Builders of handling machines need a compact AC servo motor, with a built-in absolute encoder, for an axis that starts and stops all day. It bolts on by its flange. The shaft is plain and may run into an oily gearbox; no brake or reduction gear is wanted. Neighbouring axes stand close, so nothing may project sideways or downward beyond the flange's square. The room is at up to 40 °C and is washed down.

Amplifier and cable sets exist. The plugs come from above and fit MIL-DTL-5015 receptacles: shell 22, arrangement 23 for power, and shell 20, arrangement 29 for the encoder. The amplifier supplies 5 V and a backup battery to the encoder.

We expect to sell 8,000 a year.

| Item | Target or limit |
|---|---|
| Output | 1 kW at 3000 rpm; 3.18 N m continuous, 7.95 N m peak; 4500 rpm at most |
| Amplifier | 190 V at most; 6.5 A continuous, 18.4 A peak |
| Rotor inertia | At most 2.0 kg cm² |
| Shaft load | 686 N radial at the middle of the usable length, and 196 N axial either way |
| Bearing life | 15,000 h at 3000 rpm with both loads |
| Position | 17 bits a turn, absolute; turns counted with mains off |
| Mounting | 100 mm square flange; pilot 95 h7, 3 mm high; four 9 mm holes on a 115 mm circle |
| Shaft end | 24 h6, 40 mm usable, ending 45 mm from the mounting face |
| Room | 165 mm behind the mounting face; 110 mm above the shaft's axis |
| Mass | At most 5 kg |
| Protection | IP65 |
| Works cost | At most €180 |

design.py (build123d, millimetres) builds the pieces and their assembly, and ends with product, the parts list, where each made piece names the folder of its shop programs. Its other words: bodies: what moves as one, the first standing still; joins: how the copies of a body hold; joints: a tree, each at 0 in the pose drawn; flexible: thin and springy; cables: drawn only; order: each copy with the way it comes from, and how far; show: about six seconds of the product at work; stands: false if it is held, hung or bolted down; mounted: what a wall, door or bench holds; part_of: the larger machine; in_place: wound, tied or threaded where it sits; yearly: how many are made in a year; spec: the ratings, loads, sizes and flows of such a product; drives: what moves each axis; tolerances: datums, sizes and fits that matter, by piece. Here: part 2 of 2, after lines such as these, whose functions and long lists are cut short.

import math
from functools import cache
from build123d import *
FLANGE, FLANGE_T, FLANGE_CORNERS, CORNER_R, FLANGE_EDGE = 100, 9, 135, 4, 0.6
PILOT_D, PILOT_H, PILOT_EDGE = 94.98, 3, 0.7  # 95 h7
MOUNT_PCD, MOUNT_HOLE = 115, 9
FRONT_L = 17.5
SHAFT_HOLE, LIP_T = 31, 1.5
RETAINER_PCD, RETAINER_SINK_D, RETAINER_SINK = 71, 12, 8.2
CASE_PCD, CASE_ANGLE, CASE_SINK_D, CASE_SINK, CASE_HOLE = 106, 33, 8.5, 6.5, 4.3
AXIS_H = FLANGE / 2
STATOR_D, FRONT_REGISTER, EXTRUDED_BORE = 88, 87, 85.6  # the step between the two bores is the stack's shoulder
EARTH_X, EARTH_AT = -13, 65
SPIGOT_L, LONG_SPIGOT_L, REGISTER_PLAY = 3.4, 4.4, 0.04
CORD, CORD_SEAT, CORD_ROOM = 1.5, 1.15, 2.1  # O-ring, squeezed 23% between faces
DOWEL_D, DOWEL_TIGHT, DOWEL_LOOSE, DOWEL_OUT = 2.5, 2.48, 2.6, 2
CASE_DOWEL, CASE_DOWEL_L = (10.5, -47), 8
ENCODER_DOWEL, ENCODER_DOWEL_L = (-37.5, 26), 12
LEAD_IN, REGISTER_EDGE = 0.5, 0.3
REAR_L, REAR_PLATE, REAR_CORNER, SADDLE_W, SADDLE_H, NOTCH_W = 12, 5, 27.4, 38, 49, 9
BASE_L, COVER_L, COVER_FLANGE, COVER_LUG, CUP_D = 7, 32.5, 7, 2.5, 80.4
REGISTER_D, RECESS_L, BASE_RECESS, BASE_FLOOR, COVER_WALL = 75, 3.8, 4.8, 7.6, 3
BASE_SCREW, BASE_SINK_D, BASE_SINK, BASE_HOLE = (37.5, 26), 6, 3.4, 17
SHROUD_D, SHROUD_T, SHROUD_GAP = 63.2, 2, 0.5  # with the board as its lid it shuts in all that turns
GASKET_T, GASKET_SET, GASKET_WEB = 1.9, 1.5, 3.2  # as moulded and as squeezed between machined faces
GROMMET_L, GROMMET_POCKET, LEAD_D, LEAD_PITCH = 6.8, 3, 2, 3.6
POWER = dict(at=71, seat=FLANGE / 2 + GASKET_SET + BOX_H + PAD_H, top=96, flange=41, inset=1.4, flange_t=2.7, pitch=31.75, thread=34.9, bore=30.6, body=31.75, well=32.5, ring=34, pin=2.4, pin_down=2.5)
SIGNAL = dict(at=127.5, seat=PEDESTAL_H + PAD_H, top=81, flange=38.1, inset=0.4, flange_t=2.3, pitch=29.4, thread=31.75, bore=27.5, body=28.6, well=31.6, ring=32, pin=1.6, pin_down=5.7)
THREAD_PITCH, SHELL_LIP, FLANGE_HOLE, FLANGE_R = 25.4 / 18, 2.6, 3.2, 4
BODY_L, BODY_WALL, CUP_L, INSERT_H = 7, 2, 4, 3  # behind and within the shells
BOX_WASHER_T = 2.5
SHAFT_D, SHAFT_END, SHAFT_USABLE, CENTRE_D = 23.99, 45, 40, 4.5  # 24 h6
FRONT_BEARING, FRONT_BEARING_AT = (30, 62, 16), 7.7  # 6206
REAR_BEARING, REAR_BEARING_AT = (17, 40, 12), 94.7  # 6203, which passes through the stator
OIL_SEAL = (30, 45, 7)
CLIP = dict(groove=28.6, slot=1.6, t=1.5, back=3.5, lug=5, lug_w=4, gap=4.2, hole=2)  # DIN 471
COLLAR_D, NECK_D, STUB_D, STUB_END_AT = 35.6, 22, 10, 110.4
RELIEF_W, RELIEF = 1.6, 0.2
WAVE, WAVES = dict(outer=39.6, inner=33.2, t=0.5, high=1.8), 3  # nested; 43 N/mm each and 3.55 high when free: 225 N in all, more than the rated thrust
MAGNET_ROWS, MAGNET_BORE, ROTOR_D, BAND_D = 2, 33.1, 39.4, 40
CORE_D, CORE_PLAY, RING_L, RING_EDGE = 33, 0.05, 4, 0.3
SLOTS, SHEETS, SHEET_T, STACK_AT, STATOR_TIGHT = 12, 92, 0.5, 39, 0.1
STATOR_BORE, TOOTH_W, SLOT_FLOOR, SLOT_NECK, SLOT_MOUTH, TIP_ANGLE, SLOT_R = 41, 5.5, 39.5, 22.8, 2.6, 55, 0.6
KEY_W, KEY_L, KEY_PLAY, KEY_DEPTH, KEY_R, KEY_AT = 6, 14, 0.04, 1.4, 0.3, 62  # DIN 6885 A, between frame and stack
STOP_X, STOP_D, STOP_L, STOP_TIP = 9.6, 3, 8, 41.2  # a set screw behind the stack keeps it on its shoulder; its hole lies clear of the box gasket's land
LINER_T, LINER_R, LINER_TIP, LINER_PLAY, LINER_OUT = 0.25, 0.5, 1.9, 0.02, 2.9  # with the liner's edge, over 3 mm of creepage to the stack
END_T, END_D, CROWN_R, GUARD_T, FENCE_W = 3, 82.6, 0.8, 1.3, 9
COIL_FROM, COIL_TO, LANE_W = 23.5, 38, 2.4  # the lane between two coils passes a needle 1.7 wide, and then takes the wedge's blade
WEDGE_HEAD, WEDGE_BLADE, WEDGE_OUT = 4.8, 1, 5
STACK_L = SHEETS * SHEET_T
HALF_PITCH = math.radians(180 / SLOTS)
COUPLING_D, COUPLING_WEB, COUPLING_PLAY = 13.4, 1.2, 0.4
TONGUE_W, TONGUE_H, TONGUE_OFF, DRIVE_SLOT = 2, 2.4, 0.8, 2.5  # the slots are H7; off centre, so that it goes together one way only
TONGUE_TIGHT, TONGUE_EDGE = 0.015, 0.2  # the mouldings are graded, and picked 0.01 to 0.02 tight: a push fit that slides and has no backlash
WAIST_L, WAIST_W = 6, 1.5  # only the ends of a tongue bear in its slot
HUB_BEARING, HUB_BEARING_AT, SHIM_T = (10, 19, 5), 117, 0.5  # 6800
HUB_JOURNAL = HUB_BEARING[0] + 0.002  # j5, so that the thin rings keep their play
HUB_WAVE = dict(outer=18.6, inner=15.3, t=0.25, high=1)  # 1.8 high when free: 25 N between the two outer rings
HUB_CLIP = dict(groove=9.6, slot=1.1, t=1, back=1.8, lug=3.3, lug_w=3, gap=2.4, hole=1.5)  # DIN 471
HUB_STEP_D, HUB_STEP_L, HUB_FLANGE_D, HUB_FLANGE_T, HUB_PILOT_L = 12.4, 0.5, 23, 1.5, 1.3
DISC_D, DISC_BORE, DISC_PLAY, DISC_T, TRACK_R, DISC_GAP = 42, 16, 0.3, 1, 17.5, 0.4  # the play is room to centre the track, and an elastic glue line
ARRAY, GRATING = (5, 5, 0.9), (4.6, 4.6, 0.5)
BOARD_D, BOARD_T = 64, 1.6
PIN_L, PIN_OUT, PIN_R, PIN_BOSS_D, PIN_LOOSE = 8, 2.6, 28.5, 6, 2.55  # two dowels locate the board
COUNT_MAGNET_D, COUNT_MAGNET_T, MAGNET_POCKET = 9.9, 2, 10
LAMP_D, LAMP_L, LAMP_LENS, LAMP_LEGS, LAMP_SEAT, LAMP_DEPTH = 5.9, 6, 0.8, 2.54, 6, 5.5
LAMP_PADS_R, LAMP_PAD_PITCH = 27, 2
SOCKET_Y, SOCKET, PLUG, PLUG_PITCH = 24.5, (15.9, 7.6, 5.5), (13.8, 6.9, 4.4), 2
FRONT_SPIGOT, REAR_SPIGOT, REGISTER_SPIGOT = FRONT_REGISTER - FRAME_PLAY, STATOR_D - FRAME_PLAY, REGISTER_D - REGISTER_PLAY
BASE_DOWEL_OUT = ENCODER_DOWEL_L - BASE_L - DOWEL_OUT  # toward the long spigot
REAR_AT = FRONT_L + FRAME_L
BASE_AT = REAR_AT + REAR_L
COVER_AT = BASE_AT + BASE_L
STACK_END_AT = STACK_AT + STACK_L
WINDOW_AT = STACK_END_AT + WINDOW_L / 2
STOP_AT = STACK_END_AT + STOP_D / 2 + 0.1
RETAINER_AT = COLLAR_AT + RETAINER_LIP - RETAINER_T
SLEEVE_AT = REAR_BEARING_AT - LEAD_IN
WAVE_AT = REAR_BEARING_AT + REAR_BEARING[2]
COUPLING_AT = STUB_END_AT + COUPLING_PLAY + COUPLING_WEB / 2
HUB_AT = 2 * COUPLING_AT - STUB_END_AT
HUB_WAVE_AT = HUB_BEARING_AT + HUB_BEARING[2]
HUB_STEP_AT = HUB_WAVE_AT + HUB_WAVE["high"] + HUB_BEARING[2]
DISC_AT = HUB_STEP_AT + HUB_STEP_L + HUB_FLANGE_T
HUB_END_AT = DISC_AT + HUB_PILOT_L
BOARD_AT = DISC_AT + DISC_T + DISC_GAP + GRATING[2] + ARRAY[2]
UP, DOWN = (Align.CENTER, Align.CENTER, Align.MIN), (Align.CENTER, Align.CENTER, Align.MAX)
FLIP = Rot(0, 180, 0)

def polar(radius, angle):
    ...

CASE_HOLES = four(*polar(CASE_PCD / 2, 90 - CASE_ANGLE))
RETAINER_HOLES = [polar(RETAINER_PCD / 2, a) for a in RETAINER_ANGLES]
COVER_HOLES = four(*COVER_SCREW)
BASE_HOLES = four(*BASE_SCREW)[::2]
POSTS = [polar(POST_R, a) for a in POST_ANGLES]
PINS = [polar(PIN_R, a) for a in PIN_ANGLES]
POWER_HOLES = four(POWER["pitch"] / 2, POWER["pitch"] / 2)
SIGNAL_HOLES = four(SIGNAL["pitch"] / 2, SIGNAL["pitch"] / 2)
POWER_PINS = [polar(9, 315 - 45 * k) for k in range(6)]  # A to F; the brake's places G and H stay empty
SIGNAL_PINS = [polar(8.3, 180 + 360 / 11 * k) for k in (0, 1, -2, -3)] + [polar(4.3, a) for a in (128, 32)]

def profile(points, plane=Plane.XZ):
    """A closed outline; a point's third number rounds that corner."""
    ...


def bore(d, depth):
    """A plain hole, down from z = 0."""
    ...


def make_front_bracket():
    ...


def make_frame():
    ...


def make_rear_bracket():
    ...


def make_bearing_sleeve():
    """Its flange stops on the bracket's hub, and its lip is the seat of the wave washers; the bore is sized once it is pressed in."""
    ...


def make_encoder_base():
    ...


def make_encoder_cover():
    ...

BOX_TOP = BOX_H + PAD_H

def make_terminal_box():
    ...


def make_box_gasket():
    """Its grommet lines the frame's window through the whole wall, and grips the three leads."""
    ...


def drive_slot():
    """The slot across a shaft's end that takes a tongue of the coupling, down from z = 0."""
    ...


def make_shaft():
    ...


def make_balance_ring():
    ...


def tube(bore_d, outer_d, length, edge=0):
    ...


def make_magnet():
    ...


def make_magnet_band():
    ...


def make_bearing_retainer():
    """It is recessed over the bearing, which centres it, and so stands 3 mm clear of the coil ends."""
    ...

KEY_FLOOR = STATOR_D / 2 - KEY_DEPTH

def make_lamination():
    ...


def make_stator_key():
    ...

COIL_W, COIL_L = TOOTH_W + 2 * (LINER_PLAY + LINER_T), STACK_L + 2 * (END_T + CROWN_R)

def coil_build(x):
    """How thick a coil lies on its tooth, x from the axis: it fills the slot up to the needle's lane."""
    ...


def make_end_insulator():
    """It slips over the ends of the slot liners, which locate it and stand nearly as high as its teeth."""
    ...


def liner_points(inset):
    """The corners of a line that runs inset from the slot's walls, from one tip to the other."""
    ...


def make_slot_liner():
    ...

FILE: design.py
def make_slot_wedge():
    """Its head lies under the tooth tips and shuts the slot; its blade parts the two coils."""
    (x, y), tip = liner_points(2 * LINER_PLAY + LINER_T)[-1], math.tan(math.radians(TIP_ANGLE))
    back = COIL_FROM - 0.2
    side = [(x, y), (x + (WEDGE_HEAD / 2 - y) / tip, WEDGE_HEAD / 2), (back, WEDGE_HEAD / 2), (back, WEDGE_BLADE / 2), (SLOT_FLOOR - 2 * LINER_T, WEDGE_BLADE / 2)]
    with BuildPart() as wedge:
        extrude(profile([(x, -y) for x, y in side] + side[::-1], Plane.XY), amount=STACK_L + 2 * WEDGE_OUT, dir=(0, 0, 1))
    return wedge.part


def make_coil():
    """The turns on the tooth that lies along x, built up higher where the slot is wider."""
    with BuildPart() as coil:
        for x in (COIL_FROM, COIL_TO):
            with BuildSketch(Plane.YZ.offset(x)):
                RectangleRounded(COIL_W + 2 * coil_build(x), COIL_L + 2 * coil_build(x), coil_build(x) + CROWN_R)
        loft()
        with BuildSketch(Plane.YZ):
            RectangleRounded(COIL_W, COIL_L, CROWN_R)
        extrude(amount=STATOR_D / 2, mode=Mode.SUBTRACT)
    return coil.part


# Encoder

def make_encoder_coupling():
    """The Oldham slider: a web with a tongue on each side, crossed, in a collar that keeps it between the shafts."""
    length = COUPLING_WEB + 2 * TONGUE_H
    with BuildPart() as slider:
        Cylinder(COUPLING_D / 2, length)
        for side, turn in ((-1, 0), (1, -90)):
            with BuildSketch(Plane.XY.offset(side * COUPLING_WEB / 2)):
                Circle(STUB_D / 2 + COUPLING_PLAY)
                with Locations(Rot(0, 0, turn) * Pos(0, TONGUE_OFF)):
                    with GridLocations(WAIST_L + STUB_D, 1, 2, 1):
                        Rectangle(STUB_D, TONGUE_W + TONGUE_TIGHT, mode=Mode.SUBTRACT)
                    Rectangle(WAIST_L, WAIST_W, mode=Mode.SUBTRACT)
            extrude(amount=side * TONGUE_H, mode=Mode.SUBTRACT)
        tips = slider.edges().filter_by(GeomType.LINE).group_by(Axis.Z)
        chamfer((tips[0] + tips[-1]).filter_by(lambda e: TONGUE_W / 2 < e.length < WAIST_L / 2), TONGUE_EDGE)  # the lead-in of each bearing flank
    return slider.part


def hub_points(stock=0):
    """The hub's outside, from its slotted end to the disc's pilot; stock lies on the journal, which is ground."""
    journal, flange, pilot, edge = HUB_JOURNAL / 2 + stock, HUB_FLANGE_D / 2, (DISC_BORE - DISC_PLAY) / 2, REGISTER_EDGE
    points = [(journal - stock - edge, HUB_AT), (journal, HUB_AT + edge + stock), (journal, HUB_STEP_AT), (HUB_STEP_D / 2, HUB_STEP_AT), (HUB_STEP_D / 2, DISC_AT - HUB_FLANGE_T),
              (flange, DISC_AT - HUB_FLANGE_T), (flange, DISC_AT), (pilot, DISC_AT), (pilot, HUB_END_AT - edge), (pilot - edge, HUB_END_AT)]
    return [(r, z - HUB_AT) for r, z in points]


HUB_L = HUB_END_AT - HUB_AT
HUB_GROOVES = [(HUB_BEARING_AT - HUB_CLIP["slot"] - HUB_AT, HUB_CLIP["groove"]), (HUB_STEP_AT - HUB_CLIP["slot"] - HUB_AT, HUB_BEARING[0] - RELIEF)]  # the circlip's, and the wheel's run-out


def make_encoder_hub():
    with BuildPart() as hub:
        revolve(profile([(0, 0), *hub_points(), (0, HUB_L)]), axis=Axis.Z)
        for z, d in HUB_GROOVES:
            with Locations((0, 0, z)):
                add(tube(d, HUB_FLANGE_D, HUB_CLIP["slot"]), mode=Mode.SUBTRACT)
        with Locations((0, 0, HUB_L)):
            add(bore(MAGNET_POCKET, COUNT_MAGNET_T), mode=Mode.SUBTRACT)
        with Locations(FLIP):
            add(drive_slot(), mode=Mode.SUBTRACT)
    return hub.part


LAMP_PADS = [(LAMP_PADS_R, side * LAMP_PAD_PITCH / 2) for side in (1, -1)]
BOARD_SCREW_HOLE, LAMP_PAD_HOLE = 3.2, 0.8


def make_encoder_board():
    with BuildPart() as board:
        Cylinder(BOARD_D / 2, BOARD_T, align=UP)
        with Locations(*PINS):
            Hole(PIN_LOOSE / 2)
        with Locations(*POSTS):
            Hole(BOARD_SCREW_HOLE / 2)
        with Locations(*LAMP_PADS):
            Hole(LAMP_PAD_HOLE / 2)
    return board.part


def make_code_disc():
    return tube(DISC_BORE, DISC_D, DISC_T)


def make_count_magnet():
    with BuildPart() as magnet:
        Cylinder(COUNT_MAGNET_D / 2, COUNT_MAGNET_T, align=DOWN)
    return magnet.part


def chip(length, width, height):
    with BuildPart() as block:
        Box(length, width, height, align=DOWN)
    return block.part


def make_photodiode_array():
    return chip(*ARRAY)


def make_fixed_grating():
    return chip(*GRATING)


def make_encoder_lamp():
    with BuildPart() as lamp:
        revolve(profile([(0, 0), (LAMP_D / 2, 0), (LAMP_D / 2, LAMP_L), (2.3, LAMP_L), (2.3, LAMP_L + LAMP_LENS, 0.7), (0, LAMP_L + LAMP_LENS)]), axis=Axis.Z)
        with GridLocations(1, LAMP_LEGS, 1, 2):
            Cylinder(0.22, 1.5, align=DOWN)
    return lamp.part


PLUG_IN = 5  # how far the plug goes into its socket


def plug_room(play):
    """The plug's body with its key, entering along -y."""
    with BuildPart() as body:
        with Locations((0, SOCKET[1] / 2 - PLUG_IN, SOCKET[2] / 2)):
            Box(PLUG[0] + play, PLUG[1], PLUG[2] - 0.6 + play, align=(Align.CENTER, Align.MIN, Align.CENTER))
            Box(6 + play, PLUG[1], SOCKET[2] / 2, align=(Align.CENTER, Align.MIN, Align.MIN))
    return body.part


def make_harness_socket():
    with BuildPart() as socket:
        Box(*SOCKET, align=UP)
        add(plug_room(0.1), mode=Mode.SUBTRACT)
    return socket.part


def make_harness_plug():
    return plug_room(0)


# Receptacles

def receptacle_shell(shell):
    """Box-mount shell, standing on its flange; the coupling thread is drawn as rings."""
    height, crest, inside, seat = shell["top"] - shell["seat"], shell["thread"] / 2, shell["bore"] / 2, shell["body"] / 2 - BODY_WALL
    root, start = crest - 0.8, height - SHELL_LIP
    thread = [(r, start - (k + f) * THREAD_PITCH) for k in range(int((start - shell["flange_t"] - 1) / THREAD_PITCH)) for r, f in ((root, 0), (crest, 0.42), (crest, 0.58))]
    with BuildPart() as body:
        with BuildSketch():
            RectangleRounded(shell["flange"], shell["flange"], FLANGE_R)
            with GridLocations(shell["pitch"], shell["pitch"], 2, 2):
                Circle(FLANGE_HOLE / 2, mode=Mode.SUBTRACT)
            Circle(seat, mode=Mode.SUBTRACT)
        extrude(amount=shell["flange_t"])
        revolve(profile([(seat, -BODY_L), (seat, INSERT_H), (inside, INSERT_H), (inside, height), (root - 0.3, height), (root, height - 0.3), *thread,
                         (root, thread[-1][1] - 0.42 * THREAD_PITCH), (root, 0), (shell["body"] / 2, 0), (shell["body"] / 2, -BODY_L)]), axis=Axis.Z)
        with Locations((inside - 0.4, 0, INSERT_H)):  # the key that clocks the plug
            Box(1.6, 1.6, height - INSERT_H - 3, align=UP)
    return body.part


def receptacle_insert(shell, pins):
    with BuildPart() as insert:
        with BuildSketch(Plane.XY.offset(-BODY_L)):
            Circle(shell["body"] / 2 - BODY_WALL)
            with Locations(*pins):
                Circle(shell["pin"] / 2, mode=Mode.SUBTRACT)
        extrude(amount=BODY_L + INSERT_H)
    return insert.part


def receptacle_pin(shell):
    """A contact with a round tip above and a solder cup below."""
    r, tip, foot = shell["pin"] / 2, shell["top"] - shell["seat"] - shell["pin_down"], -BODY_L - CUP_L
    with BuildPart() as pin:
        revolve(profile([(0, foot + 3), (r - 0.1, foot + 3), (r - 0.1, foot), (r + 0.4, foot), (r + 0.4, -BODY_L), (r, -BODY_L), (r, tip, 0.9 * r), (0, tip)]), axis=Axis.Z)
    return pin.part


# Standard parts

def cap_screw(d, length):
    head, key = {3: (5.5, 2.5), 4: (7, 3), 5: (8.5, 4)}[d]
    with BuildPart() as screw:
        Cylinder(d / 2, length, align=DOWN)
        chamfer(screw.edges().sort_by(Axis.Z)[0], 0.12 * d)
        Cylinder(head / 2, d, align=UP)
        chamfer(screw.edges().sort_by(Axis.Z)[-1], 0.08 * d)
        with BuildSketch(Plane.XY.offset(d)):
            RegularPolygon(key / 2, 6, major_radius=False)
        extrude(amount=-0.55 * d, mode=Mode.SUBTRACT)
    return screw.part


def pan_screw(d, length):
    head, height = {3: (5.6, 2.4), 4: (8, 3.1)}[d]
    with BuildPart() as screw:
        revolve(profile([(0, -length), (0.38 * d, -length), (d / 2, 0.12 * d - length), (d / 2, 0), (head / 2, 0), (head / 2, height, 0.55 * height), (0, height)]), axis=Axis.Z)
        with BuildSketch(Plane.XY.offset(height)):
            Rectangle(d, 0.25 * d)
            Rectangle(0.25 * d, d)
        extrude(amount=-0.55 * height, mode=Mode.SUBTRACT)
    return screw.part


def set_screw(d, length):
    with BuildPart() as screw:
        Cylinder(d / 2, length, align=DOWN)
        chamfer(screw.edges().sort_by(Axis.Z)[0], 0.12 * d)
        with BuildSketch():
            RegularPolygon(d / 4, 6, major_radius=False)
        extrude(amount=-0.6 * d, mode=Mode.SUBTRACT)
    return screw.part


def dowel(d, length):
    with BuildPart() as pin:
        Cylinder(d / 2, length, align=UP)
        chamfer(pin.edges().filter_by(GeomType.CIRCLE), d / 10)
    return pin.part


def o_ring(bore_d):
    with BuildPart() as ring:
        Torus((bore_d + CORD) / 2, CORD / 2)
    return ring.part


def ball_track(bore_d, outer_d, width, play):
    with BuildPart() as track:
        with Locations((0, 0, width / 2)):
            Torus((bore_d + outer_d) / 4, 0.29 * (outer_d - bore_d) / 2 + play)
    return track.part


def inner_ring(bore_d, outer_d, width):
    with BuildPart() as ring:
        add(tube(bore_d, bore_d + 0.32 * (outer_d - bore_d), width, 0.3))
        add(ball_track(bore_d, outer_d, width, 0.02), mode=Mode.SUBTRACT)
    return ring.part


def outer_ring(bore_d, outer_d, width):
    """The outer ring with its row of balls and its seals as one."""
    with BuildPart() as ring:
        add(tube(bore_d + 0.32 * (outer_d - bore_d) + 0.1, outer_d, width, 0.3))
        add(ball_track(bore_d, outer_d, width, 0))
        with Locations(FLIP, Pos(0, 0, width)):
            add(bore(outer_d - (outer_d - bore_d) / 4, 0.3), mode=Mode.SUBTRACT)
    return ring.part


def make_oil_seal():
    r, h, w = OIL_SEAL[0] / 2, (OIL_SEAL[1] - OIL_SEAL[0]) / 2, OIL_SEAL[2]
    ring = [(0.93, 0), (1, 0.1), (1, 0.9), (0.93, 1), (0.76, 1), (0.72, 0.95), (0.72, 0.28)]
    lip = [(0.3, 0.28), (0.25, 0.42), (0.3, 0.56), (0.3, 0.76), (0.36, 0.8), (0.36, 0.88), (0.3, 0.95), (0.23, 0.95), (0, 0.72), (0.205, 0.28), (0.22, 0)]
    with BuildPart() as seal:
        with BuildSketch(Plane.XZ):
            Polygon(*[(r + a * h, b * w) for a, b in ring], *[(r + a * w, b * w) for a, b in lip], align=None)
            with Locations((r + 0.34 * w, 0.66 * w)):
                Circle(0.07 * w)  # the garter spring
        revolve(axis=Axis.Z)
    return seal.part


def circlip(clip):
    inner, back, lug, lug_w, gap = clip["groove"] / 2, clip["back"], clip["lug"], clip["lug_w"], clip["gap"]
    across = (gap + lug_w) / 2
    with BuildPart() as ring:
        with BuildSketch() as flat:
            with Locations((0, 0.2 * back)):
                Circle(inner + 0.8 * back)
            with Locations((-across, -0.6 * inner), (across, -0.6 * inner)):
                Rectangle(lug_w, inner + lug, align=(Align.CENTER, Align.MAX))
            Circle(inner + lug, mode=Mode.INTERSECT)
            Circle(inner, mode=Mode.SUBTRACT)
            Rectangle(gap, inner + 2 * lug, align=(Align.CENTER, Align.MAX), mode=Mode.SUBTRACT)
            fillet(flat.vertices(), lug / 10)
            with Locations(*[(x, -math.sqrt((inner + lug - clip["hole"]) ** 2 - across**2)) for x in (across, -across)]):
                Circle(clip["hole"] / 2, mode=Mode.SUBTRACT)  # for the pliers
        extrude(amount=clip["t"])
    return ring.part


def wave_washer(size):
    """Three waves, drawn at their working height."""
    wave = (size["high"] - size["t"]) / 2
    edges = [Edge.make_spline([(*polar(size[rim] / 2, a), wave + wave * math.cos(math.radians(3 * a))) for a in range(0, 360, 10)], periodic=True) for rim in ("inner", "outer")]
    with BuildPart() as washer:
        extrude(Face.make_surface_from_curves(*edges), amount=size["t"], dir=(0, 0, 1))
    return washer.part


TERMINAL_T, TERMINAL_L, BARREL_D, LOCK_T = 0.8, 11.8, 4, 0.9
SPLICE_D, SPLICE_L = 4.4, 9


def make_earth_terminal():
    with BuildPart() as terminal:
        with BuildSketch():
            Circle(4.25)
            Rectangle(3.4, 7.6, align=(Align.CENTER, Align.MIN))
            Circle(2.15, mode=Mode.SUBTRACT)
        extrude(amount=TERMINAL_T)
        with BuildSketch(Plane.XZ.offset(-TERMINAL_L)):
            with Locations((0, BARREL_D / 2 + 0.1)):
                Circle(BARREL_D / 2)
                Circle(BARREL_D / 2 - TERMINAL_T, mode=Mode.SUBTRACT)
        extrude(amount=4.8)
    return terminal.part


def make_star_splice():
    with BuildPart() as splice:
        revolve(profile([(1.5, 0), (SPLICE_D / 2, 0), (SPLICE_D / 2, SPLICE_L, 1.5), (0, SPLICE_L), (0, SPLICE_L - 1), (1.5, SPLICE_L - 1)]), axis=Axis.Z)
    return splice.part


# Places

def station(distance, x=0, y=0):
    """On the motor's axis, or x and y off it, with z toward the encoder."""
    return Location(Plane((0, distance, AXIS_H), x_dir=(-1, 0, 0), z_dir=(0, 1, 0))) * Pos(x, y)


def above(distance, height, x=0, y=0):
    """Upright, at a height above the axis."""
    return Pos(x, distance + y, AXIS_H + height)


def on_shell(shell, height=0, x=0, y=0):
    return above(shell["at"], shell["seat"] + height, x, y)


def coil_top(radius):
    """The station of the rear coil ends."""
    return STACK_END_AT + END_T + CROWN_R + coil_build(radius)


# The two star points: the tooth that each splice lies on, and the way round that its wires run
SPLICE_R, STARS = 35.4, [(240, 1), (270, -1)]
SPLICE_PLACES = [station(coil_top(SPLICE_R) + (SPLICE_D / 2 + 0.02) / math.cos(HALF_PITCH)) * Rot(0, 0, tooth) * Pos(SPLICE_R, -way * SPLICE_L / 2) * Rot(-90 * way, 0, 0) for tooth, way in STARS]
GASKET_SINK = (GASKET_T - GASKET_SET) / 2
RETAINER_WASHER_T, WASHER_T = 1, 0.5
LAMP_AT = HUB_STEP_AT - LAMP_DEPTH

if __name__ == "__main__":
    lamination, insulator, liner, wedge, coil = make_lamination(), make_end_insulator(), make_slot_liner(), make_slot_wedge(), make_coil()
    magnet, balance_ring, splice, spring = make_magnet(), make_balance_ring(), make_star_splice(), wave_washer(WAVE)
    case_dowel, board_dowel, encoder_ring = dowel(DOWEL_D, CASE_DOWEL_L), dowel(DOWEL_D, PIN_L), o_ring(REGISTER_D)
    hub_inner, hub_outer = inner_ring(*HUB_BEARING), outer_ring(*HUB_BEARING)
    front_screw, rear_screw, cover_screw, base_screw, retainer_screw = cap_screw(4, 20), cap_screw(4, 12), cap_screw(4, 16), cap_screw(3, 10), cap_screw(5, 22)
    box_screw, signal_screw, board_screw = pan_screw(3, 35), pan_screw(3, 10), pan_screw(3, 8)
    retainer_washer, box_washer, signal_washer = tube(5.1, 10, RETAINER_WASHER_T), tube(3.2, 8, BOX_WASHER_T, 0.4), tube(3.2, 7, WASHER_T)
    power_pin, signal_pin = receptacle_pin(POWER), receptacle_pin(SIGNAL)
    assembly = Compound(children=[
        station(0) * make_front_bracket(),  # Front bracket-1
        station(FRONT_L) * make_frame(),  # Frame-1
        station(REAR_AT) * make_rear_bracket(),  # Rear bracket-1
        station(SLEEVE_AT) * make_bearing_sleeve(),  # Bearing sleeve-1
        station(BASE_AT) * make_encoder_base(),  # Encoder base-1
        station(COVER_AT) * make_encoder_cover(),  # Encoder cover-1
        on_shell(POWER, -BOX_TOP) * make_terminal_box(),  # Terminal box-1
        above(POWER["at"], FLANGE / 2 - GASKET_SINK) * make_box_gasket(),  # Box gasket-1
        station(FRONT_L + CORD_SEAT / 2) * o_ring(FRONT_REGISTER),  # Front O-ring-1
        station(REAR_AT - CORD_SEAT / 2) * o_ring(STATOR_D),  # Frame O-ring-1
        *[station(at + CORD_SEAT / 2) * encoder_ring for at in (BASE_AT, COVER_AT)],  # Encoder O-ring
        *[station(at, *CASE_DOWEL) * case_dowel for at in (FRONT_L - DOWEL_OUT, REAR_AT + DOWEL_OUT - CASE_DOWEL_L)],  # Frame dowel
        station(BASE_AT - BASE_DOWEL_OUT, *ENCODER_DOWEL) * dowel(DOWEL_D, ENCODER_DOWEL_L),  # Encoder dowel-1
        *[station(CASE_SINK, *p) * FLIP * front_screw for p in CASE_HOLES],  # Front screw
        *[station(REAR_AT + REAR_PLATE, *p) * rear_screw for p in CASE_HOLES],  # Rear screw
        *[station(COVER_AT - BASE_SINK, *p) * base_screw for p in BASE_HOLES],  # Base screw
        *[station(COVER_AT + COVER_LUG, *p) * cover_screw for p in COVER_HOLES],  # Cover screw
        *[station(STACK_AT + k * SHEET_T) * lamination for k in range(SHEETS)],  # Lamination
        above(KEY_AT, KEY_FLOOR) * Rot(0, 0, 90) * make_stator_key(),  # Stator key-1
        above(STOP_AT, STOP_TIP + STOP_L, STOP_X) * set_screw(STOP_D, STOP_L),  # Stator screw-1
        *[place * insulator for place in (station(STACK_AT) * FLIP, station(STACK_END_AT))],  # End insulator
        *[station(STACK_AT - LINER_OUT) * Rot(0, 0, 360 / SLOTS * (k + 0.5)) * liner for k in range(SLOTS)],  # Slot liner
        *[station(STACK_AT - WEDGE_OUT) * Rot(0, 0, 360 / SLOTS * (k + 0.5)) * wedge for k in range(SLOTS)],  # Slot wedge
        *[station(STACK_AT + STACK_L / 2) * Rot(0, 0, 360 / SLOTS * k) * coil for k in range(SLOTS)],  # Coil
        *[place * splice for place in SPLICE_PLACES],  # Star splice
        station(0) * make_shaft(),  # Shaft-1
        *[station(at) * balance_ring for at in (STACK_AT - RING_L, STACK_END_AT)],  # Balance ring
        *[station(STACK_AT + row * STACK_L / MAGNET_ROWS) * magnet for row in range(MAGNET_ROWS)],  # Magnet
        station(STACK_AT - RING_L / 2) * make_magnet_band(),  # Magnet band-1
        station(FRONT_BEARING_AT) * inner_ring(*FRONT_BEARING),  # Front bearing inner ring-1
        station(FRONT_BEARING_AT) * outer_ring(*FRONT_BEARING),  # Front bearing outer ring-1
        station(REAR_BEARING_AT) * inner_ring(*REAR_BEARING),  # Rear bearing inner ring-1
        station(REAR_BEARING_AT) * outer_ring(*REAR_BEARING),  # Rear bearing outer ring-1
        station(FRONT_BEARING_AT - CLIP["t"]) * circlip(CLIP),  # Circlip-1
        station(LIP_T - PILOT_H + OIL_SEAL[2]) * FLIP * make_oil_seal(),  # Oil seal-1
        station(RETAINER_AT) * make_bearing_retainer(),  # Bearing retainer-1
        *[station(RETAINER_SINK - PILOT_H, *p) * FLIP * retainer_washer for p in RETAINER_HOLES],  # Retainer washer
        *[station(RETAINER_SINK - PILOT_H - RETAINER_WASHER_T, *p) * FLIP * retainer_screw for p in RETAINER_HOLES],  # Retainer screw
        *[station(WAVE_AT + k * WAVE["t"]) * spring for k in range(WAVES)],  # Wave washer
        station(COUPLING_AT) * make_encoder_coupling(),  # Encoder coupling-1
        station(HUB_AT) * Rot(0, 0, -90) * make_encoder_hub(),  # Encoder hub-1
        *[station(at) * hub_inner for at in (HUB_BEARING_AT, HUB_STEP_AT - HUB_BEARING[2])],  # Encoder bearing inner ring
        *[station(at) * hub_outer for at in (HUB_BEARING_AT, HUB_STEP_AT - HUB_BEARING[2])],  # Encoder bearing outer ring
        station(HUB_WAVE_AT) * wave_washer(HUB_WAVE),  # Encoder wave washer-1
        station(HUB_BEARING_AT - HUB_CLIP["t"]) * circlip(HUB_CLIP),  # Encoder circlip-1
        station(HUB_BEARING_AT - SHIM_T) * tube(BASE_HOLE, HUB_BEARING[1] - 0.1, SHIM_T),  # Gap shim-1
        station(DISC_AT) * make_code_disc(),  # Code disc-1
        station(HUB_END_AT) * make_count_magnet(),  # Count magnet-1
        station(LAMP_AT, TRACK_R) * make_encoder_lamp(),  # Encoder lamp-1
        *[station(BOARD_AT - SHROUD_GAP + PIN_OUT - PIN_L, *p) * board_dowel for p in PINS],  # Board dowel
        station(BOARD_AT) * make_encoder_board(),  # Encoder board-1
        station(BOARD_AT, TRACK_R) * make_photodiode_array(),  # Photodiode array-1
        station(BOARD_AT - ARRAY[2], TRACK_R) * make_fixed_grating(),  # Fixed grating-1
        station(BOARD_AT + BOARD_T, 0, SOCKET_Y) * make_harness_socket(),  # Harness socket-1
        station(BOARD_AT + BOARD_T, 0, SOCKET_Y) * make_harness_plug(),  # Harness plug-1
        *[station(BOARD_AT + BOARD_T, *p) * board_screw for p in POSTS],  # Board screw
        above(EARTH_AT, FLANGE / 2, EARTH_X) * make_earth_terminal(),  # Earth terminal-1
        above(EARTH_AT, FLANGE / 2 + TERMINAL_T, EARTH_X) * tube(4.1, 7.6, LOCK_T),  # Lock washer-1
        above(EARTH_AT, FLANGE / 2 + TERMINAL_T + LOCK_T, EARTH_X) * pan_screw(4, 8),  # Earth screw-1
        on_shell(POWER, -CORD_SEAT / 2) * o_ring(POWER["ring"]),  # Power gasket-1
        on_shell(POWER) * receptacle_shell(POWER),  # Power receptacle-1
        on_shell(POWER) * receptacle_insert(POWER, POWER_PINS),  # Power insert-1
        *[on_shell(POWER, 0, *p) * power_pin for p in POWER_PINS],  # Power pin
        *[on_shell(POWER, POWER["flange_t"], *p) * box_washer for p in POWER_HOLES],  # Box washer
        *[on_shell(POWER, POWER["flange_t"] + BOX_WASHER_T, *p) * box_screw for p in POWER_HOLES],  # Box screw
        on_shell(SIGNAL, -CORD_SEAT / 2) * o_ring(SIGNAL["ring"]),  # Encoder gasket-1
        on_shell(SIGNAL) * receptacle_shell(SIGNAL),  # Encoder receptacle-1
        on_shell(SIGNAL) * receptacle_insert(SIGNAL, SIGNAL_PINS),  # Encoder insert-1
        *[on_shell(SIGNAL, 0, *p) * signal_pin for p in SIGNAL_PINS],  # Encoder pin
        *[on_shell(SIGNAL, SIGNAL["flange_t"], *p) * signal_washer for p in SIGNAL_HOLES],  # Receptacle washer
        *[on_shell(SIGNAL, SIGNAL["flange_t"] + WASHER_T, *p) * signal_screw for p in SIGNAL_HOLES],  # Receptacle screw
    ])


# Wiring

def spot(place):
    return tuple(place.position)


def run(corners, radius):
    """A wire along straights, with a bend of this radius at each corner."""
    corners = [Vector(p) for p in corners]
    ways = [(b - a).normalized() for a, b in zip(corners, corners[1:])]
    points = [(corners[0], ways[0])]
    for corner, before, after in zip(corners[1:], ways, ways[1:]):
        turn = math.radians(before.get_angle(after))
        back, inward = radius * math.tan(turn / 2), (after - before).normalized()
        points += [(corner - before * back, before), (corner + inward * radius * (1 / math.cos(turn / 2) - 1), (before + after).normalized()), (corner + after * back, after)]
    return [["case", list(p), list(way)] for p, way in [*points, (corners[-1], ways[-1])]]


LEAD_BEND, LEAD_LOW, LEAD_RISE, LEAD_BACK_AT, LOOP_AT, LOOP_W, LOOP_BACK_AT = 6, 39.6, 11, 100.2, 45, 12.5, 54
HARNESS_D, HARNESS_BEND, FOLD_FRONT_AT, FOLD_REAR_AT = 0.8, 2.5, 123, 140.7


def in_box(x, distance, level):
    return spot(above(distance, FLANGE / 2 + level, x))


def cup(shell, pin, below=0):
    return spot(on_shell(shell, 1 - BODY_L - CUP_L - below, *pin))


def over_coils(radius, angle, lift):
    return spot(station(coil_top(radius) + lift, *polar(radius, angle)))


def phase_lead(lane, tooth, hole, x, level, pin):
    """From its coil over the coil ends, up through the grommet, and round a loop in the box whose slack lets the receptacle be lifted for soldering."""
    back = x - math.copysign(LOOP_W, x)
    return run([over_coils(lane, tooth, 0), spot(station(LEAD_BACK_AT, *polar(lane, tooth))), spot(above(LEAD_BACK_AT, LEAD_LOW, hole)), spot(above(WINDOW_AT, LEAD_LOW, hole)),
                in_box(hole, WINDOW_AT, LEAD_RISE), in_box(x, LOOP_AT + 20, level), in_box(x, LOOP_AT, level), in_box(back, LOOP_AT, level), in_box(back, LOOP_BACK_AT, level),
                in_box(pin[0], POWER["at"] + pin[1], level), cup(POWER, pin)], LEAD_BEND)


def earth_lead(pin):
    """From its terminal round a loop under the phase leads, and up to its pin."""
    level, across, turn = BARREL_D / 2 + 0.1, pin[0] + LOOP_W, EARTH_AT + TERMINAL_L + LEAD_BEND + 0.1
    return run([in_box(EARTH_X, EARTH_AT + TERMINAL_L - 3, level), in_box(EARTH_X, turn, level), in_box(across, turn, level + 3),
                in_box(across, turn - LOOP_W, level), in_box(pin[0], POWER["at"] + pin[1], level), cup(POWER, pin)], LEAD_BEND)


def harness_wire(x, pin):
    """From the plug through two folds in the pedestal's well; their slack lets the receptacle lie aside while the plug goes in."""
    plug, top, step = BOARD_AT + BOARD_T + SOCKET[2] / 2, SOCKET_Y + SOCKET[1] / 2 - PLUG_IN + PLUG[1], 2 * HARNESS_BEND + 0.5
    low = BOARD_D / 2 + 2.5
    folds = [(plug, top), (plug, low), (FOLD_FRONT_AT, low), (FOLD_FRONT_AT, low + step), (FOLD_REAR_AT, low + step), (FOLD_REAR_AT, low + 2 * step)]
    return run([*[spot(above(at, height, x)) for at, height in folds], spot(above(SIGNAL["at"], low + 2 * step, *pin)), cup(SIGNAL, pin)], HARNESS_BEND)


def lacing(radius, start, end, lift):
    """Out of one coil's end, over the next ones, and down into another."""
    way = 1 if end > start else -1
    return [over_coils(radius, start, 0), *[over_coils(radius, a, lift) for a in range(start + 10 * way, end, 10 * way)], over_coils(radius, end, 0)]


def star_tail(radius, start, place, tooth, way):
    """From the last coil of a pair into a splice."""
    turn = (tooth - start) * way % 360
    inside = [spot(place * Pos((radius - SPLICE_R) * f, 0, z)) for f, z in ((0.8, -3), (0.6, 4))]
    return [*lacing(radius, start, start + way * (turn - 10), 2)[:-1], *inside]


# Each phase: its lane over the coil ends, the teeth where its two pairs begin, its lead's colour, and the lead's hole, loop and pin
PHASES = {"U": (32, (150, 330), "red", (LEAD_PITCH, 9, 5.5, POWER_PINS[0])), "V": (27.6, (90, 270), "white", (0, 9.5, 2, POWER_PINS[1])),
          "W": (29.8, (60, -120), "black", (-LEAD_PITCH, -7.5, 8, POWER_PINS[2]))}
LINK_R, TAIL_LANES, TAIL_TEETH = 25.5, (36.8, 35.4, 34), [(120, 180, 210), (30, 0, 300)]
SIGNALS = {"5 V": "red", "ground": "black", "MR": "blue", "MRR": "yellow", "battery": "orange", "shield": "green"}

# Supplies, both from the amplifier, which also holds the breaker, the overload trip, the contactor, the dynamic brake and the stop circuit:
#   three phases of up to 190 V from 200 V mains; 129 V and 6.5 A at the rated point, 18.4 A at the peak: power pins A, B, C, 1.25 mm2 leads
#     with sleeved joints, two pairs of coils a phase, two star splices; pins E and F are spare
#   earth: pin D, to a screw of its own on the bare frame; the box stands on it with four bare feet, and the receptacle's conductive shell on the
#     box's bare seat, with no rubber under the screws' load; the brackets are earthed through their turned faces
#   5 V, 0.15 A and 3.6 V battery, 20 uA: encoder pins, six-wire harness, plug, board; the board feeds the lamp by two wires
# The lacing that ties leads and sleeved crossovers to the coil ends is left out
cables = [{"d": LEAD_D, "finish": "green plastic", "through": earth_lead(POWER_PINS[3])}]
for lane, teeth, colour, lead in PHASES.values():
    way = 1 if teeth[1] > teeth[0] else -1
    cables.append({"d": LEAD_D, "finish": f"{colour} plastic", "through": phase_lead(lane, teeth[0], *lead)})
    cables.append({"d": 1.2, "finish": "white plastic", "through": run(lacing(lane, *teeth, 1.4), 4)})
    cables += [{"d": 1, "finish": "white plastic", "through": run(lacing(LINK_R, tooth, tooth + way * 360 // SLOTS, 0.7), 3)} for tooth in teeth]
for teeth, place, star in zip(TAIL_TEETH, SPLICE_PLACES, STARS):
    cables += [{"d": 1, "finish": "white plastic", "through": run(star_tail(lane, tooth, place, *star), 3)} for lane, tooth in zip(TAIL_LANES, teeth)]
for k, (colour, pin) in enumerate(zip(SIGNALS.values(), sorted(SIGNAL_PINS))):
    cables.append({"d": HARNESS_D, "finish": f"{colour} plastic", "through": harness_wire((k - 2.5) * PLUG_PITCH, pin)})

for colour, (x, y) in zip(("red", "black"), LAMP_PADS):
    leg, low = math.copysign(LAMP_LEGS / 2, y), BASE_AT + BASE_FLOOR + 2
    cables.append({"d": 0.7, "finish": f"{colour} plastic", "through": run([spot(station(LAMP_AT - 1, TRACK_R, leg)), spot(station(low, TRACK_R, leg)),
                                                                            spot(station(low, x, y)), spot(station(BOARD_AT, x, y))], 2.4)})


def copies(name, count):
    return [f"{name}-{k + 1}" for k in range(count)]


def put(names, way=None, travel=0):
    step = {"put": [names] if isinstance(names, str) else names}
    return {**step, "from": way, "travel": travel} if way else step


FRONT, REAR, TOP = [0, -1, 0], [0, 1, 0], [0, 0, 1]
PAINT = "#33373a paint"
POWER_UNIT = "box-mount receptacle MS3102A22-23P, conductive black zinc plating, 500 V 23 A"
SIGNAL_UNIT = "box-mount receptacle MS3102A20-29P, 500 V 13 A"
FRONT_UNIT = "sealed deep-groove ball bearing 6206-2RZ, 30 x 62 x 16, greased for 150 C"
REAR_UNIT = "sealed deep-groove ball bearing 6203-2RZ, 17 x 40 x 12, greased for 150 C"
HUB_UNIT = "sealed deep-groove ball bearing 6800-2RZ, 10 x 19 x 5, low-outgassing grease"
HARNESS_UNIT = "keyed wire-to-board connector, 6 ways at 2 mm, 2 A"

product = {
    "name": "AC servo motor 1 kW, 3000 rpm, 100 mm flange",
    "yearly": 8000,
    "pieces": {
        "Front bracket": {"folder": "front_bracket", "material": "aluminium A380", "finish": "aluminium"},  # only its turned faces are bare; edges and neck are painted
        "Frame": {"folder": "frame", "material": "aluminium 6063-T6", "finish": PAINT},  # masked on its ends, in its bore and under the box
        "Rear bracket": {"folder": "rear_bracket", "material": "aluminium A380", "finish": PAINT},
        "Bearing sleeve": {"folder": "bearing_sleeve", "material": "steel C45", "finish": "bright steel"},
        "Encoder base": {"folder": "encoder_base", "material": "aluminium A380", "finish": PAINT},
        "Encoder cover": {"folder": "encoder_cover", "material": "aluminium A380", "finish": PAINT},
        "Terminal box": {"folder": "terminal_box", "material": "aluminium A380", "finish": PAINT},  # masked on its feet and on the receptacle's seat
        "Box gasket": {"folder": "box_gasket", "material": "rubber NBR", "finish": "black rubber"},  # 50 Shore A
        "Lamination": {"folder": "lamination", "material": "electrical steel M400-50A", "finish": "steel"},
        "End insulator": {"folder": "end_insulator", "material": "PBT-GF30 V0", "finish": "black plastic"},
        "Slot liner": {"bought": "slot insulation, aramid paper laminate NMN 0.25, class F, creased", "material": "aramid paper", "finish": "white plastic", "grams": 0.7, "flexible": True},
        "Slot wedge": {"bought": "T-section slot wedge with phase separator, glass polyester, class F, cut to 56", "material": "glass fibre", "finish": "#c9b27a plastic", "grams": 2.1},
        "Shaft": {"folder": "shaft", "material": "steel C45", "finish": "bright steel"},
        "Balance ring": {"folder": "balance_ring", "material": "brass C360", "finish": "brass"},
        "Bearing retainer": {"folder": "bearing_retainer", "material": "structural steel S355", "finish": "zinc steel"},
        "Encoder hub": {"folder": "encoder_hub", "material": "stainless steel 303", "finish": "stainless steel"},
        "Encoder coupling": {"folder": "encoder_coupling", "material": "PBT-GF30", "finish": "black plastic"},  # shut in between shaft and hub; its greased tongues key them together
        "Encoder board": {"folder": "encoder_board", "material": "FR4", "finish": "green plastic"},
        "Coil": {"bought": "enamelled copper winding wire 0.7 mm, class F, 78 turns", "material": "copper", "finish": "copper", "grams": 36},
        "Star splice": {"bought": "insulated closed-end crimp splice 1.5 mm2", "material": "copper", "finish": "white plastic", "grams": 0.6},
        "Magnet": {"bought": "radially oriented neodymium ring magnet N42SH, 39.4 x 33.1 x 23, 150 C", "material": "neodymium magnet", "finish": "nickel", "grams": 62},
        "Magnet band": {"bought": "resin-impregnated glass banding tape, class F", "material": "glass fibre", "finish": "#c9b27a plastic", "grams": 3.3},
        "Front bearing inner ring": {"bought": FRONT_UNIT, "material": "bearing steel", "finish": "bright steel", "grams": 58},
        "Front bearing outer ring": {"bought": FRONT_UNIT, "material": "bearing steel", "finish": "bright steel", "grams": 141},
        "Rear bearing inner ring": {"bought": REAR_UNIT, "material": "bearing steel", "finish": "bright steel", "grams": 18},
        "Rear bearing outer ring": {"bought": REAR_UNIT, "material": "bearing steel", "finish": "bright steel", "grams": 47},
        "Encoder bearing inner ring": {"bought": HUB_UNIT, "material": "bearing steel", "finish": "bright steel", "grams": 1.7},
        "Encoder bearing outer ring": {"bought": HUB_UNIT, "material": "bearing steel", "finish": "bright steel", "grams": 3.6},
        "Encoder circlip": {"bought": "shaft circlip DIN 471 10 x 1, groove 9.6 x 1.1", "material": "spring steel", "finish": "blackened spring steel", "grams": 0.4},
        "Circlip": {"bought": "shaft circlip DIN 471 30 x 1.5, groove 28.6 x 1.6", "material": "spring steel", "finish": "blackened spring steel", "grams": 3.2},
        "Oil seal": {"bought": "rotary shaft seal 30 x 45 x 7, type A, FKM", "material": "rubber", "finish": "black rubber", "grams": 14},  # lip and rim are drawn as squeezed
        "Wave washer": {"bought": "wave spring washer for bearing 6203, 39.6 x 33.2 x 0.5, 75 N", "material": "spring steel", "finish": "bright steel", "grams": 1.4, "flexible": True},
        "Encoder wave washer": {"bought": "wave spring washer for bearing 626, 18.6 x 15.3 x 0.25, 25 N", "material": "spring steel", "finish": "bright steel", "grams": 0.17, "flexible": True},
        "Gap shim": {"bought": "bearing shim 17 x 19 x 0.5, steel", "material": "steel", "finish": "bright steel", "grams": 0.2},  # picked from 0.3 to 0.7 to set the disc's gap
        "Front O-ring": {"bought": "ORING 87x1.5"},
        "Frame O-ring": {"bought": "ORING 88x1.5"},
        "Encoder O-ring": {"bought": "ORING 75x1.5"},
        "Frame dowel": {"bought": "ISO2338 2.5x8"},
        "Encoder dowel": {"bought": "ISO2338 2.5x12"},
        "Board dowel": {"bought": "ISO2338 2.5x8"},
        "Front screw": {"bought": "ISO4762 M4x20", "finish": "blackened steel"},
        "Rear screw": {"bought": "ISO4762 M4x12", "finish": PAINT},
        "Base screw": {"bought": "ISO4762 M3x10"},
        "Cover screw": {"bought": "ISO4762 M4x16", "finish": PAINT},
        "Retainer screw": {"bought": "ISO4762 M5x22", "finish": "blackened steel"},
        "Retainer washer": {"bought": "bonded seal M5, 5.7 x 10 x 1, nitrile", "material": "steel", "finish": "blackened steel", "grams": 0.4},
        "Stator key": {"bought": "parallel key DIN6885 A 6 x 6 x 14, steel C45", "material": "steel C45", "finish": "bright steel", "grams": 3.59},
        "Stator screw": {"bought": "ISO4026 M3x8"},
        "Board screw": {"bought": "ISO7045 M3x8"},
        "Earth screw": {"bought": "ISO7045 M4x8"},
        "Lock washer": {"bought": "spring lock washer M4, DIN 127 B, 4.1 x 7.6 x 0.9", "material": "zinc steel", "finish": "zinc steel", "grams": 0.2},  # pressed flat
        "Earth terminal": {"bought": "bare crimp ring terminal M4, JIS R2-4, 1.04-2.63 mm2", "material": "copper, tinned", "finish": "tin", "grams": 0.7},
        "Box screw": {"bought": "ISO7045 M3x35", "finish": PAINT},
        "Box washer": {"bought": "steel spacer washer M3, 3.2 x 8 x 2.5", "material": "steel", "finish": PAINT, "grams": 0.8},
        "Receptacle screw": {"bought": "ISO7045 M3x10", "finish": PAINT},
        "Receptacle washer": {"bought": "ISO7089 M3", "finish": PAINT},
        "Code disc": {"bought": "chrome-on-glass code disc 42 x 16 x 1, absolute, 17 bit", "material": "glass", "finish": "clear", "grams": 3},
        "Fixed grating": {"bought": "chrome-on-glass reticle 4.6 x 4.6 x 0.5", "material": "glass", "finish": "clear", "grams": 0.03},
        "Photodiode array": {"bought": "photodiode array with interpolator, 17 bit, SPI, optical QFN 5 x 5, 3.3 V 20 mA, 125 C", "material": "epoxy", "finish": "black plastic", "grams": 0.07},
        "Encoder lamp": {"bought": "collimated infrared LED 850 nm in an insulating barrel 5.9 x 6, 1.5 V 25 mA, 125 C", "material": "PPS", "finish": "black plastic", "grams": 0.3},
        "Count magnet": {"bought": "disc magnet 10 x 2, neodymium SH", "material": "neodymium magnet", "finish": "nickel", "grams": 1.2},  # magnetised across in its pocket, clocked by the hub's slot
        "Harness socket": {"bought": f"socket of a {HARNESS_UNIT}", "material": "PA6", "finish": "white plastic", "grams": 0.7},
        "Harness plug": {"bought": f"plug of a {HARNESS_UNIT}", "material": "PA6", "finish": "white plastic", "grams": 0.5},
        "Power receptacle": {"bought": POWER_UNIT, "material": "aluminium", "finish": "black zinc", "grams": 27},
        "Power insert": {"bought": POWER_UNIT, "material": "diallyl phthalate", "finish": "black plastic", "grams": 10},
        "Power pin": {"bought": POWER_UNIT, "material": "brass", "finish": "silver", "grams": 1.1},  # six of the insert's eight places
        "Power gasket": {"bought": "ORING 34x1.5"},
        "Encoder receptacle": {"bought": SIGNAL_UNIT, "material": "aluminium", "finish": "#453f22 paint", "grams": 22},
        "Encoder insert": {"bought": SIGNAL_UNIT, "material": "diallyl phthalate", "finish": "black plastic", "grams": 8},
        "Encoder pin": {"bought": SIGNAL_UNIT, "material": "brass", "finish": "gold", "grams": 0.5},  # only the six wired contacts of seventeen
        "Encoder gasket": {"bought": "ORING 32x1.5"},
    },
    "bodies": {
        "case": ["Frame-1"],
        "rotor": ["Shaft-1", *copies("Balance ring", 2), *copies("Magnet", MAGNET_ROWS), "Magnet band-1", "Front bearing inner ring-1", "Rear bearing inner ring-1", "Circlip-1",
                  "Encoder coupling-1", "Encoder hub-1", *copies("Encoder bearing inner ring", 2), "Encoder circlip-1", "Code disc-1", "Count magnet-1"],
    },
    # Every screw is set with thread locker: M3 at 0.8 N m, M4 and M5 at 1.5 N m, which keeps seats and retainer near 0.6 of their yield
    "joins": [
        # The stack is shrunk in as one, with the frame at 180 C, on a film of heat-conducting epoxy that keeps its hold and its heat path when an overload eases the fit
        *[[sheet, "Frame-1", "press"] for sheet in copies("Lamination", SHEETS)],
        *[[f"Lamination-{k}", f"Lamination-{k + 1}", "glue"] for k in range(1, SHEETS)],  # the strip's bonding varnish, baked in the stack
        ["Stator key-1", "Frame-1", "glue"],  # the same epoxy fills its play
        ["End insulator-1", "Lamination-1", "glue"], ["End insulator-2", f"Lamination-{SHEETS}", "glue"],  # the winding's varnish sets insulators, liners, coils and wedges
        *[[coil, "End insulator-2", "glue"] for coil in copies("Coil", SLOTS)],
        *[[f"Slot liner-{k}", f"{part}-{k}", "glue"] for k in range(1, SLOTS + 1) for part in ("Coil", "Slot wedge")],
        *[[f"Star splice-{k + 1}", f"Coil-{tooth * SLOTS // 360 + 1}", "glue"] for k, (tooth, _) in enumerate(STARS)],  # laced to the coil ends before the varnish
        # Rings and magnets sit on a neutral, addition-curing silicone adhesive that sets at 150 C, in the band's bake: the shaft then never grows into the brittle magnets, and the glue gives as it cools
        *[[ring, part, "glue"] for ring in copies("Balance ring", 2) + copies("Magnet", MAGNET_ROWS) for part in ("Shaft-1", "Magnet band-1")],  # slid on cold, up to the collar
        ["Front bearing inner ring-1", "Shaft-1", "press"], ["Rear bearing inner ring-1", "Shaft-1", "press"],
        ["Circlip-1", "Shaft-1", "snap"], ["Oil seal-1", "Front bracket-1", "press"], ["Bearing sleeve-1", "Rear bracket-1", "press"],
        *[[pin, "Frame-1", "press"] for pin in copies("Frame dowel", 2)], *[[pin, "Encoder base-1", "press"] for pin in ["Encoder dowel-1", *copies("Board dowel", 2)]],
        *[[ring, "Encoder hub-1", "press"] for ring in copies("Encoder bearing inner ring", 2)], ["Encoder circlip-1", "Encoder hub-1", "snap"],
        *[[ring, "Encoder base-1", "glue"] for ring in copies("Encoder bearing outer ring", 2)],  # once the wave washer has taken up their play
        ["Code disc-1", "Encoder hub-1", "glue"],  # on elastic glue; its track is centred to 0.002 under a microscope while the hub turns in its bearings, with its zero at the slot
        ["Count magnet-1", "Encoder hub-1", "glue"], ["Encoder lamp-1", "Encoder base-1", "glue"],
        ["Photodiode array-1", "Encoder board-1", "solder"], ["Fixed grating-1", "Photodiode array-1", "glue"],  # both placed by camera from the board's dowel holes
        ["Harness socket-1", "Encoder board-1", "solder"],
        ["Harness plug-1", "Harness socket-1", "press"],  # held by its contacts and a friction catch, which are not drawn
    ],
    "joints": [{"name": "shaft", "type": "hinge", "on": "case", "moves": "rotor", "at": [0, 0, AXIS_H], "axis": FRONT}],
    "drives": [{"joint": "shaft", "by": ["Coil-1", "Magnet-1"], "rated": 3.18, "peak": 7.95, "speed": 4500 * 6, "brake": False}],
    "tolerances": {  # the spigots are drawn in the middle of their h6 band
        "Front bracket": {"features": [{"at": [FRONT_SPIGOT / 2, 0, FRONT_L + SPIGOT_L / 2], "size": "js6"}]},
        "Rear bracket": {"features": [{"at": [REAR_SPIGOT / 2, 0, -SPIGOT_L / 2], "size": "js6"}]},
    },
    "cables": cables,
    "order": [
        put("Frame-1"),
        {"group": "stator", "steps": [
            put("Lamination-1"), *[put(sheet, REAR, 5) for sheet in copies("Lamination", SHEETS)[1:]],
            put(copies("Slot liner", SLOTS), REAR, 60), put("End insulator-1", FRONT, 15), put("End insulator-2", REAR, 15),
            {"put": copies("Coil", SLOTS), "in_place": "wound"}, put(copies("Slot wedge", SLOTS), REAR, 65), put(copies("Star splice", len(STARS)), REAR, 10)]},
        put("@stator", REAR, 75), put("Stator key-1", TOP, 10), put("Stator screw-1", TOP, 12),
        put("Frame dowel-1", FRONT, 10), put("Frame dowel-2", REAR, 10),
        {"group": "rear end", "steps": [put("Rear bracket-1"), put("Bearing sleeve-1", FRONT, 25), *[put(washer, FRONT, 20) for washer in copies("Wave washer", WAVES)[::-1]],
                                        put("Frame O-ring-1", FRONT, 6)]},
        put("@rear end", REAR, 20), put(copies("Rear screw", 4), REAR, 25),
        {"group": "rotor", "steps": [
            put("Shaft-1"), put("Balance ring-1", REAR, 80), *[put(magnet, REAR, 75) for magnet in copies("Magnet", MAGNET_ROWS)],
            put("Balance ring-2", REAR, 30), {"put": ["Magnet band-1"], "in_place": "wound"},
            put("Bearing retainer-1", FRONT, 75), put(["Front bearing inner ring-1", "Front bearing outer ring-1"], FRONT, 70), put("Circlip-1", FRONT, 55),
            put(["Rear bearing inner ring-1", "Rear bearing outer ring-1"], REAR, 20),
            {"group": "front end", "steps": [put("Front bracket-1"), put("Oil seal-1", REAR, 25), put("Front O-ring-1", REAR, 6)]},
            put("@front end", FRONT, 70), put(copies("Retainer washer", 3), FRONT, 10), put(copies("Retainer screw", 3), FRONT, 30)]},
        put("@rotor", FRONT, 100), put(copies("Front screw", 4), FRONT, 30),
        put("Earth terminal-1", TOP, 10), put("Lock washer-1", TOP, 10), put("Earth screw-1", TOP, 15),
        put("Box gasket-1", TOP, 15), put("Terminal box-1", TOP, 15), put("Power gasket-1", TOP, 5),  # the leads come up through these, and are soldered and sleeved above
        put(["Power receptacle-1", "Power insert-1", *copies("Power pin", len(POWER_PINS))], TOP, 15),
        put(copies("Box washer", 4), TOP, 20), put(copies("Box screw", 4), TOP, 40),
        {"group": "encoder", "steps": [  # it is calibrated against a reference encoder before it goes on the motor
            put("Encoder base-1"), put("Encoder dowel-1", REAR, 15), put(copies("Board dowel", 2), REAR, 10), put("Encoder lamp-1", REAR, 15), put("Gap shim-1", REAR, 20),
            {"group": "spindle", "steps": [
                put("Encoder hub-1"), put(["Encoder bearing inner ring-2", "Encoder bearing outer ring-2"], FRONT, 20), put("Encoder wave washer-1", FRONT, 15),
                put(["Encoder bearing inner ring-1", "Encoder bearing outer ring-1"], FRONT, 15), put("Encoder circlip-1", FRONT, 8), put("Count magnet-1", REAR, 5)]},
            put("@spindle", REAR, 25), put("Code disc-1", REAR, 10),
            {"group": "board", "steps": [put("Encoder board-1"), put("Photodiode array-1", FRONT, 5), put("Fixed grating-1", FRONT, 5), put("Harness socket-1", REAR, 5)]},
            put("@board", REAR, 15), put(copies("Board screw", 3), REAR, 15)]},
        put("Encoder O-ring-1", REAR, 10), put("Encoder coupling-1", REAR, 10), put("@encoder", REAR, 15), put(copies("Base screw", 2), REAR, 30),
        put("Encoder O-ring-2", REAR, 30), put("Encoder cover-1", REAR, 35), put(copies("Cover screw", 4), REAR, 50),
        put("Encoder gasket-1", TOP, 5), put("Harness plug-1", TOP, 40),  # down through the well, with its receptacle lying aside
        put(["Encoder receptacle-1", "Encoder insert-1", *copies("Encoder pin", len(SIGNAL_PINS))], TOP, 15),
        put(copies("Receptacle washer", 4), TOP, 20), put(copies("Receptacle screw", 4), TOP, 30),
    ],  # on test the motor is spun, and what is left between the encoder's zero and the phase voltage's is stored in the encoder
    "show": [{"move": {"shaft": 90}, "seconds": 0.8}, {"move": {"shaft": 180}, "seconds": 0.8}, {"move": {"shaft": -180}, "seconds": 1.2},
             {"move": {"shaft": 1440}, "seconds": 2, "steady": True}, {"move": {"shaft": 0}, "seconds": 1.4}],
    "part_of": "handling machine",
    "stands": False, "mounted": ["Front bracket-1"],  # bolted to the machine by its flange
    "spec": {
        "size": [FLANGE, 192, 146], "grams": 3900, "volts": 129, "watts": 1000, "ip": 65,
        "mates": [["Front bracket-1", f"PCD {MOUNT_PCD}"]],
        "loads": [{"on": "Shaft-1", "newtons": 686, "way": [0, 0, -1], "at": [0, SHAFT_USABLE / 2 - SHAFT_END, AXIS_H]},
                  {"on": "Shaft-1", "newtons": 196, "way": REAR, "at": [0, -SHAFT_END, AXIS_H]}, {"joint": "shaft", "newton_metres": 7.95}],
    },
}
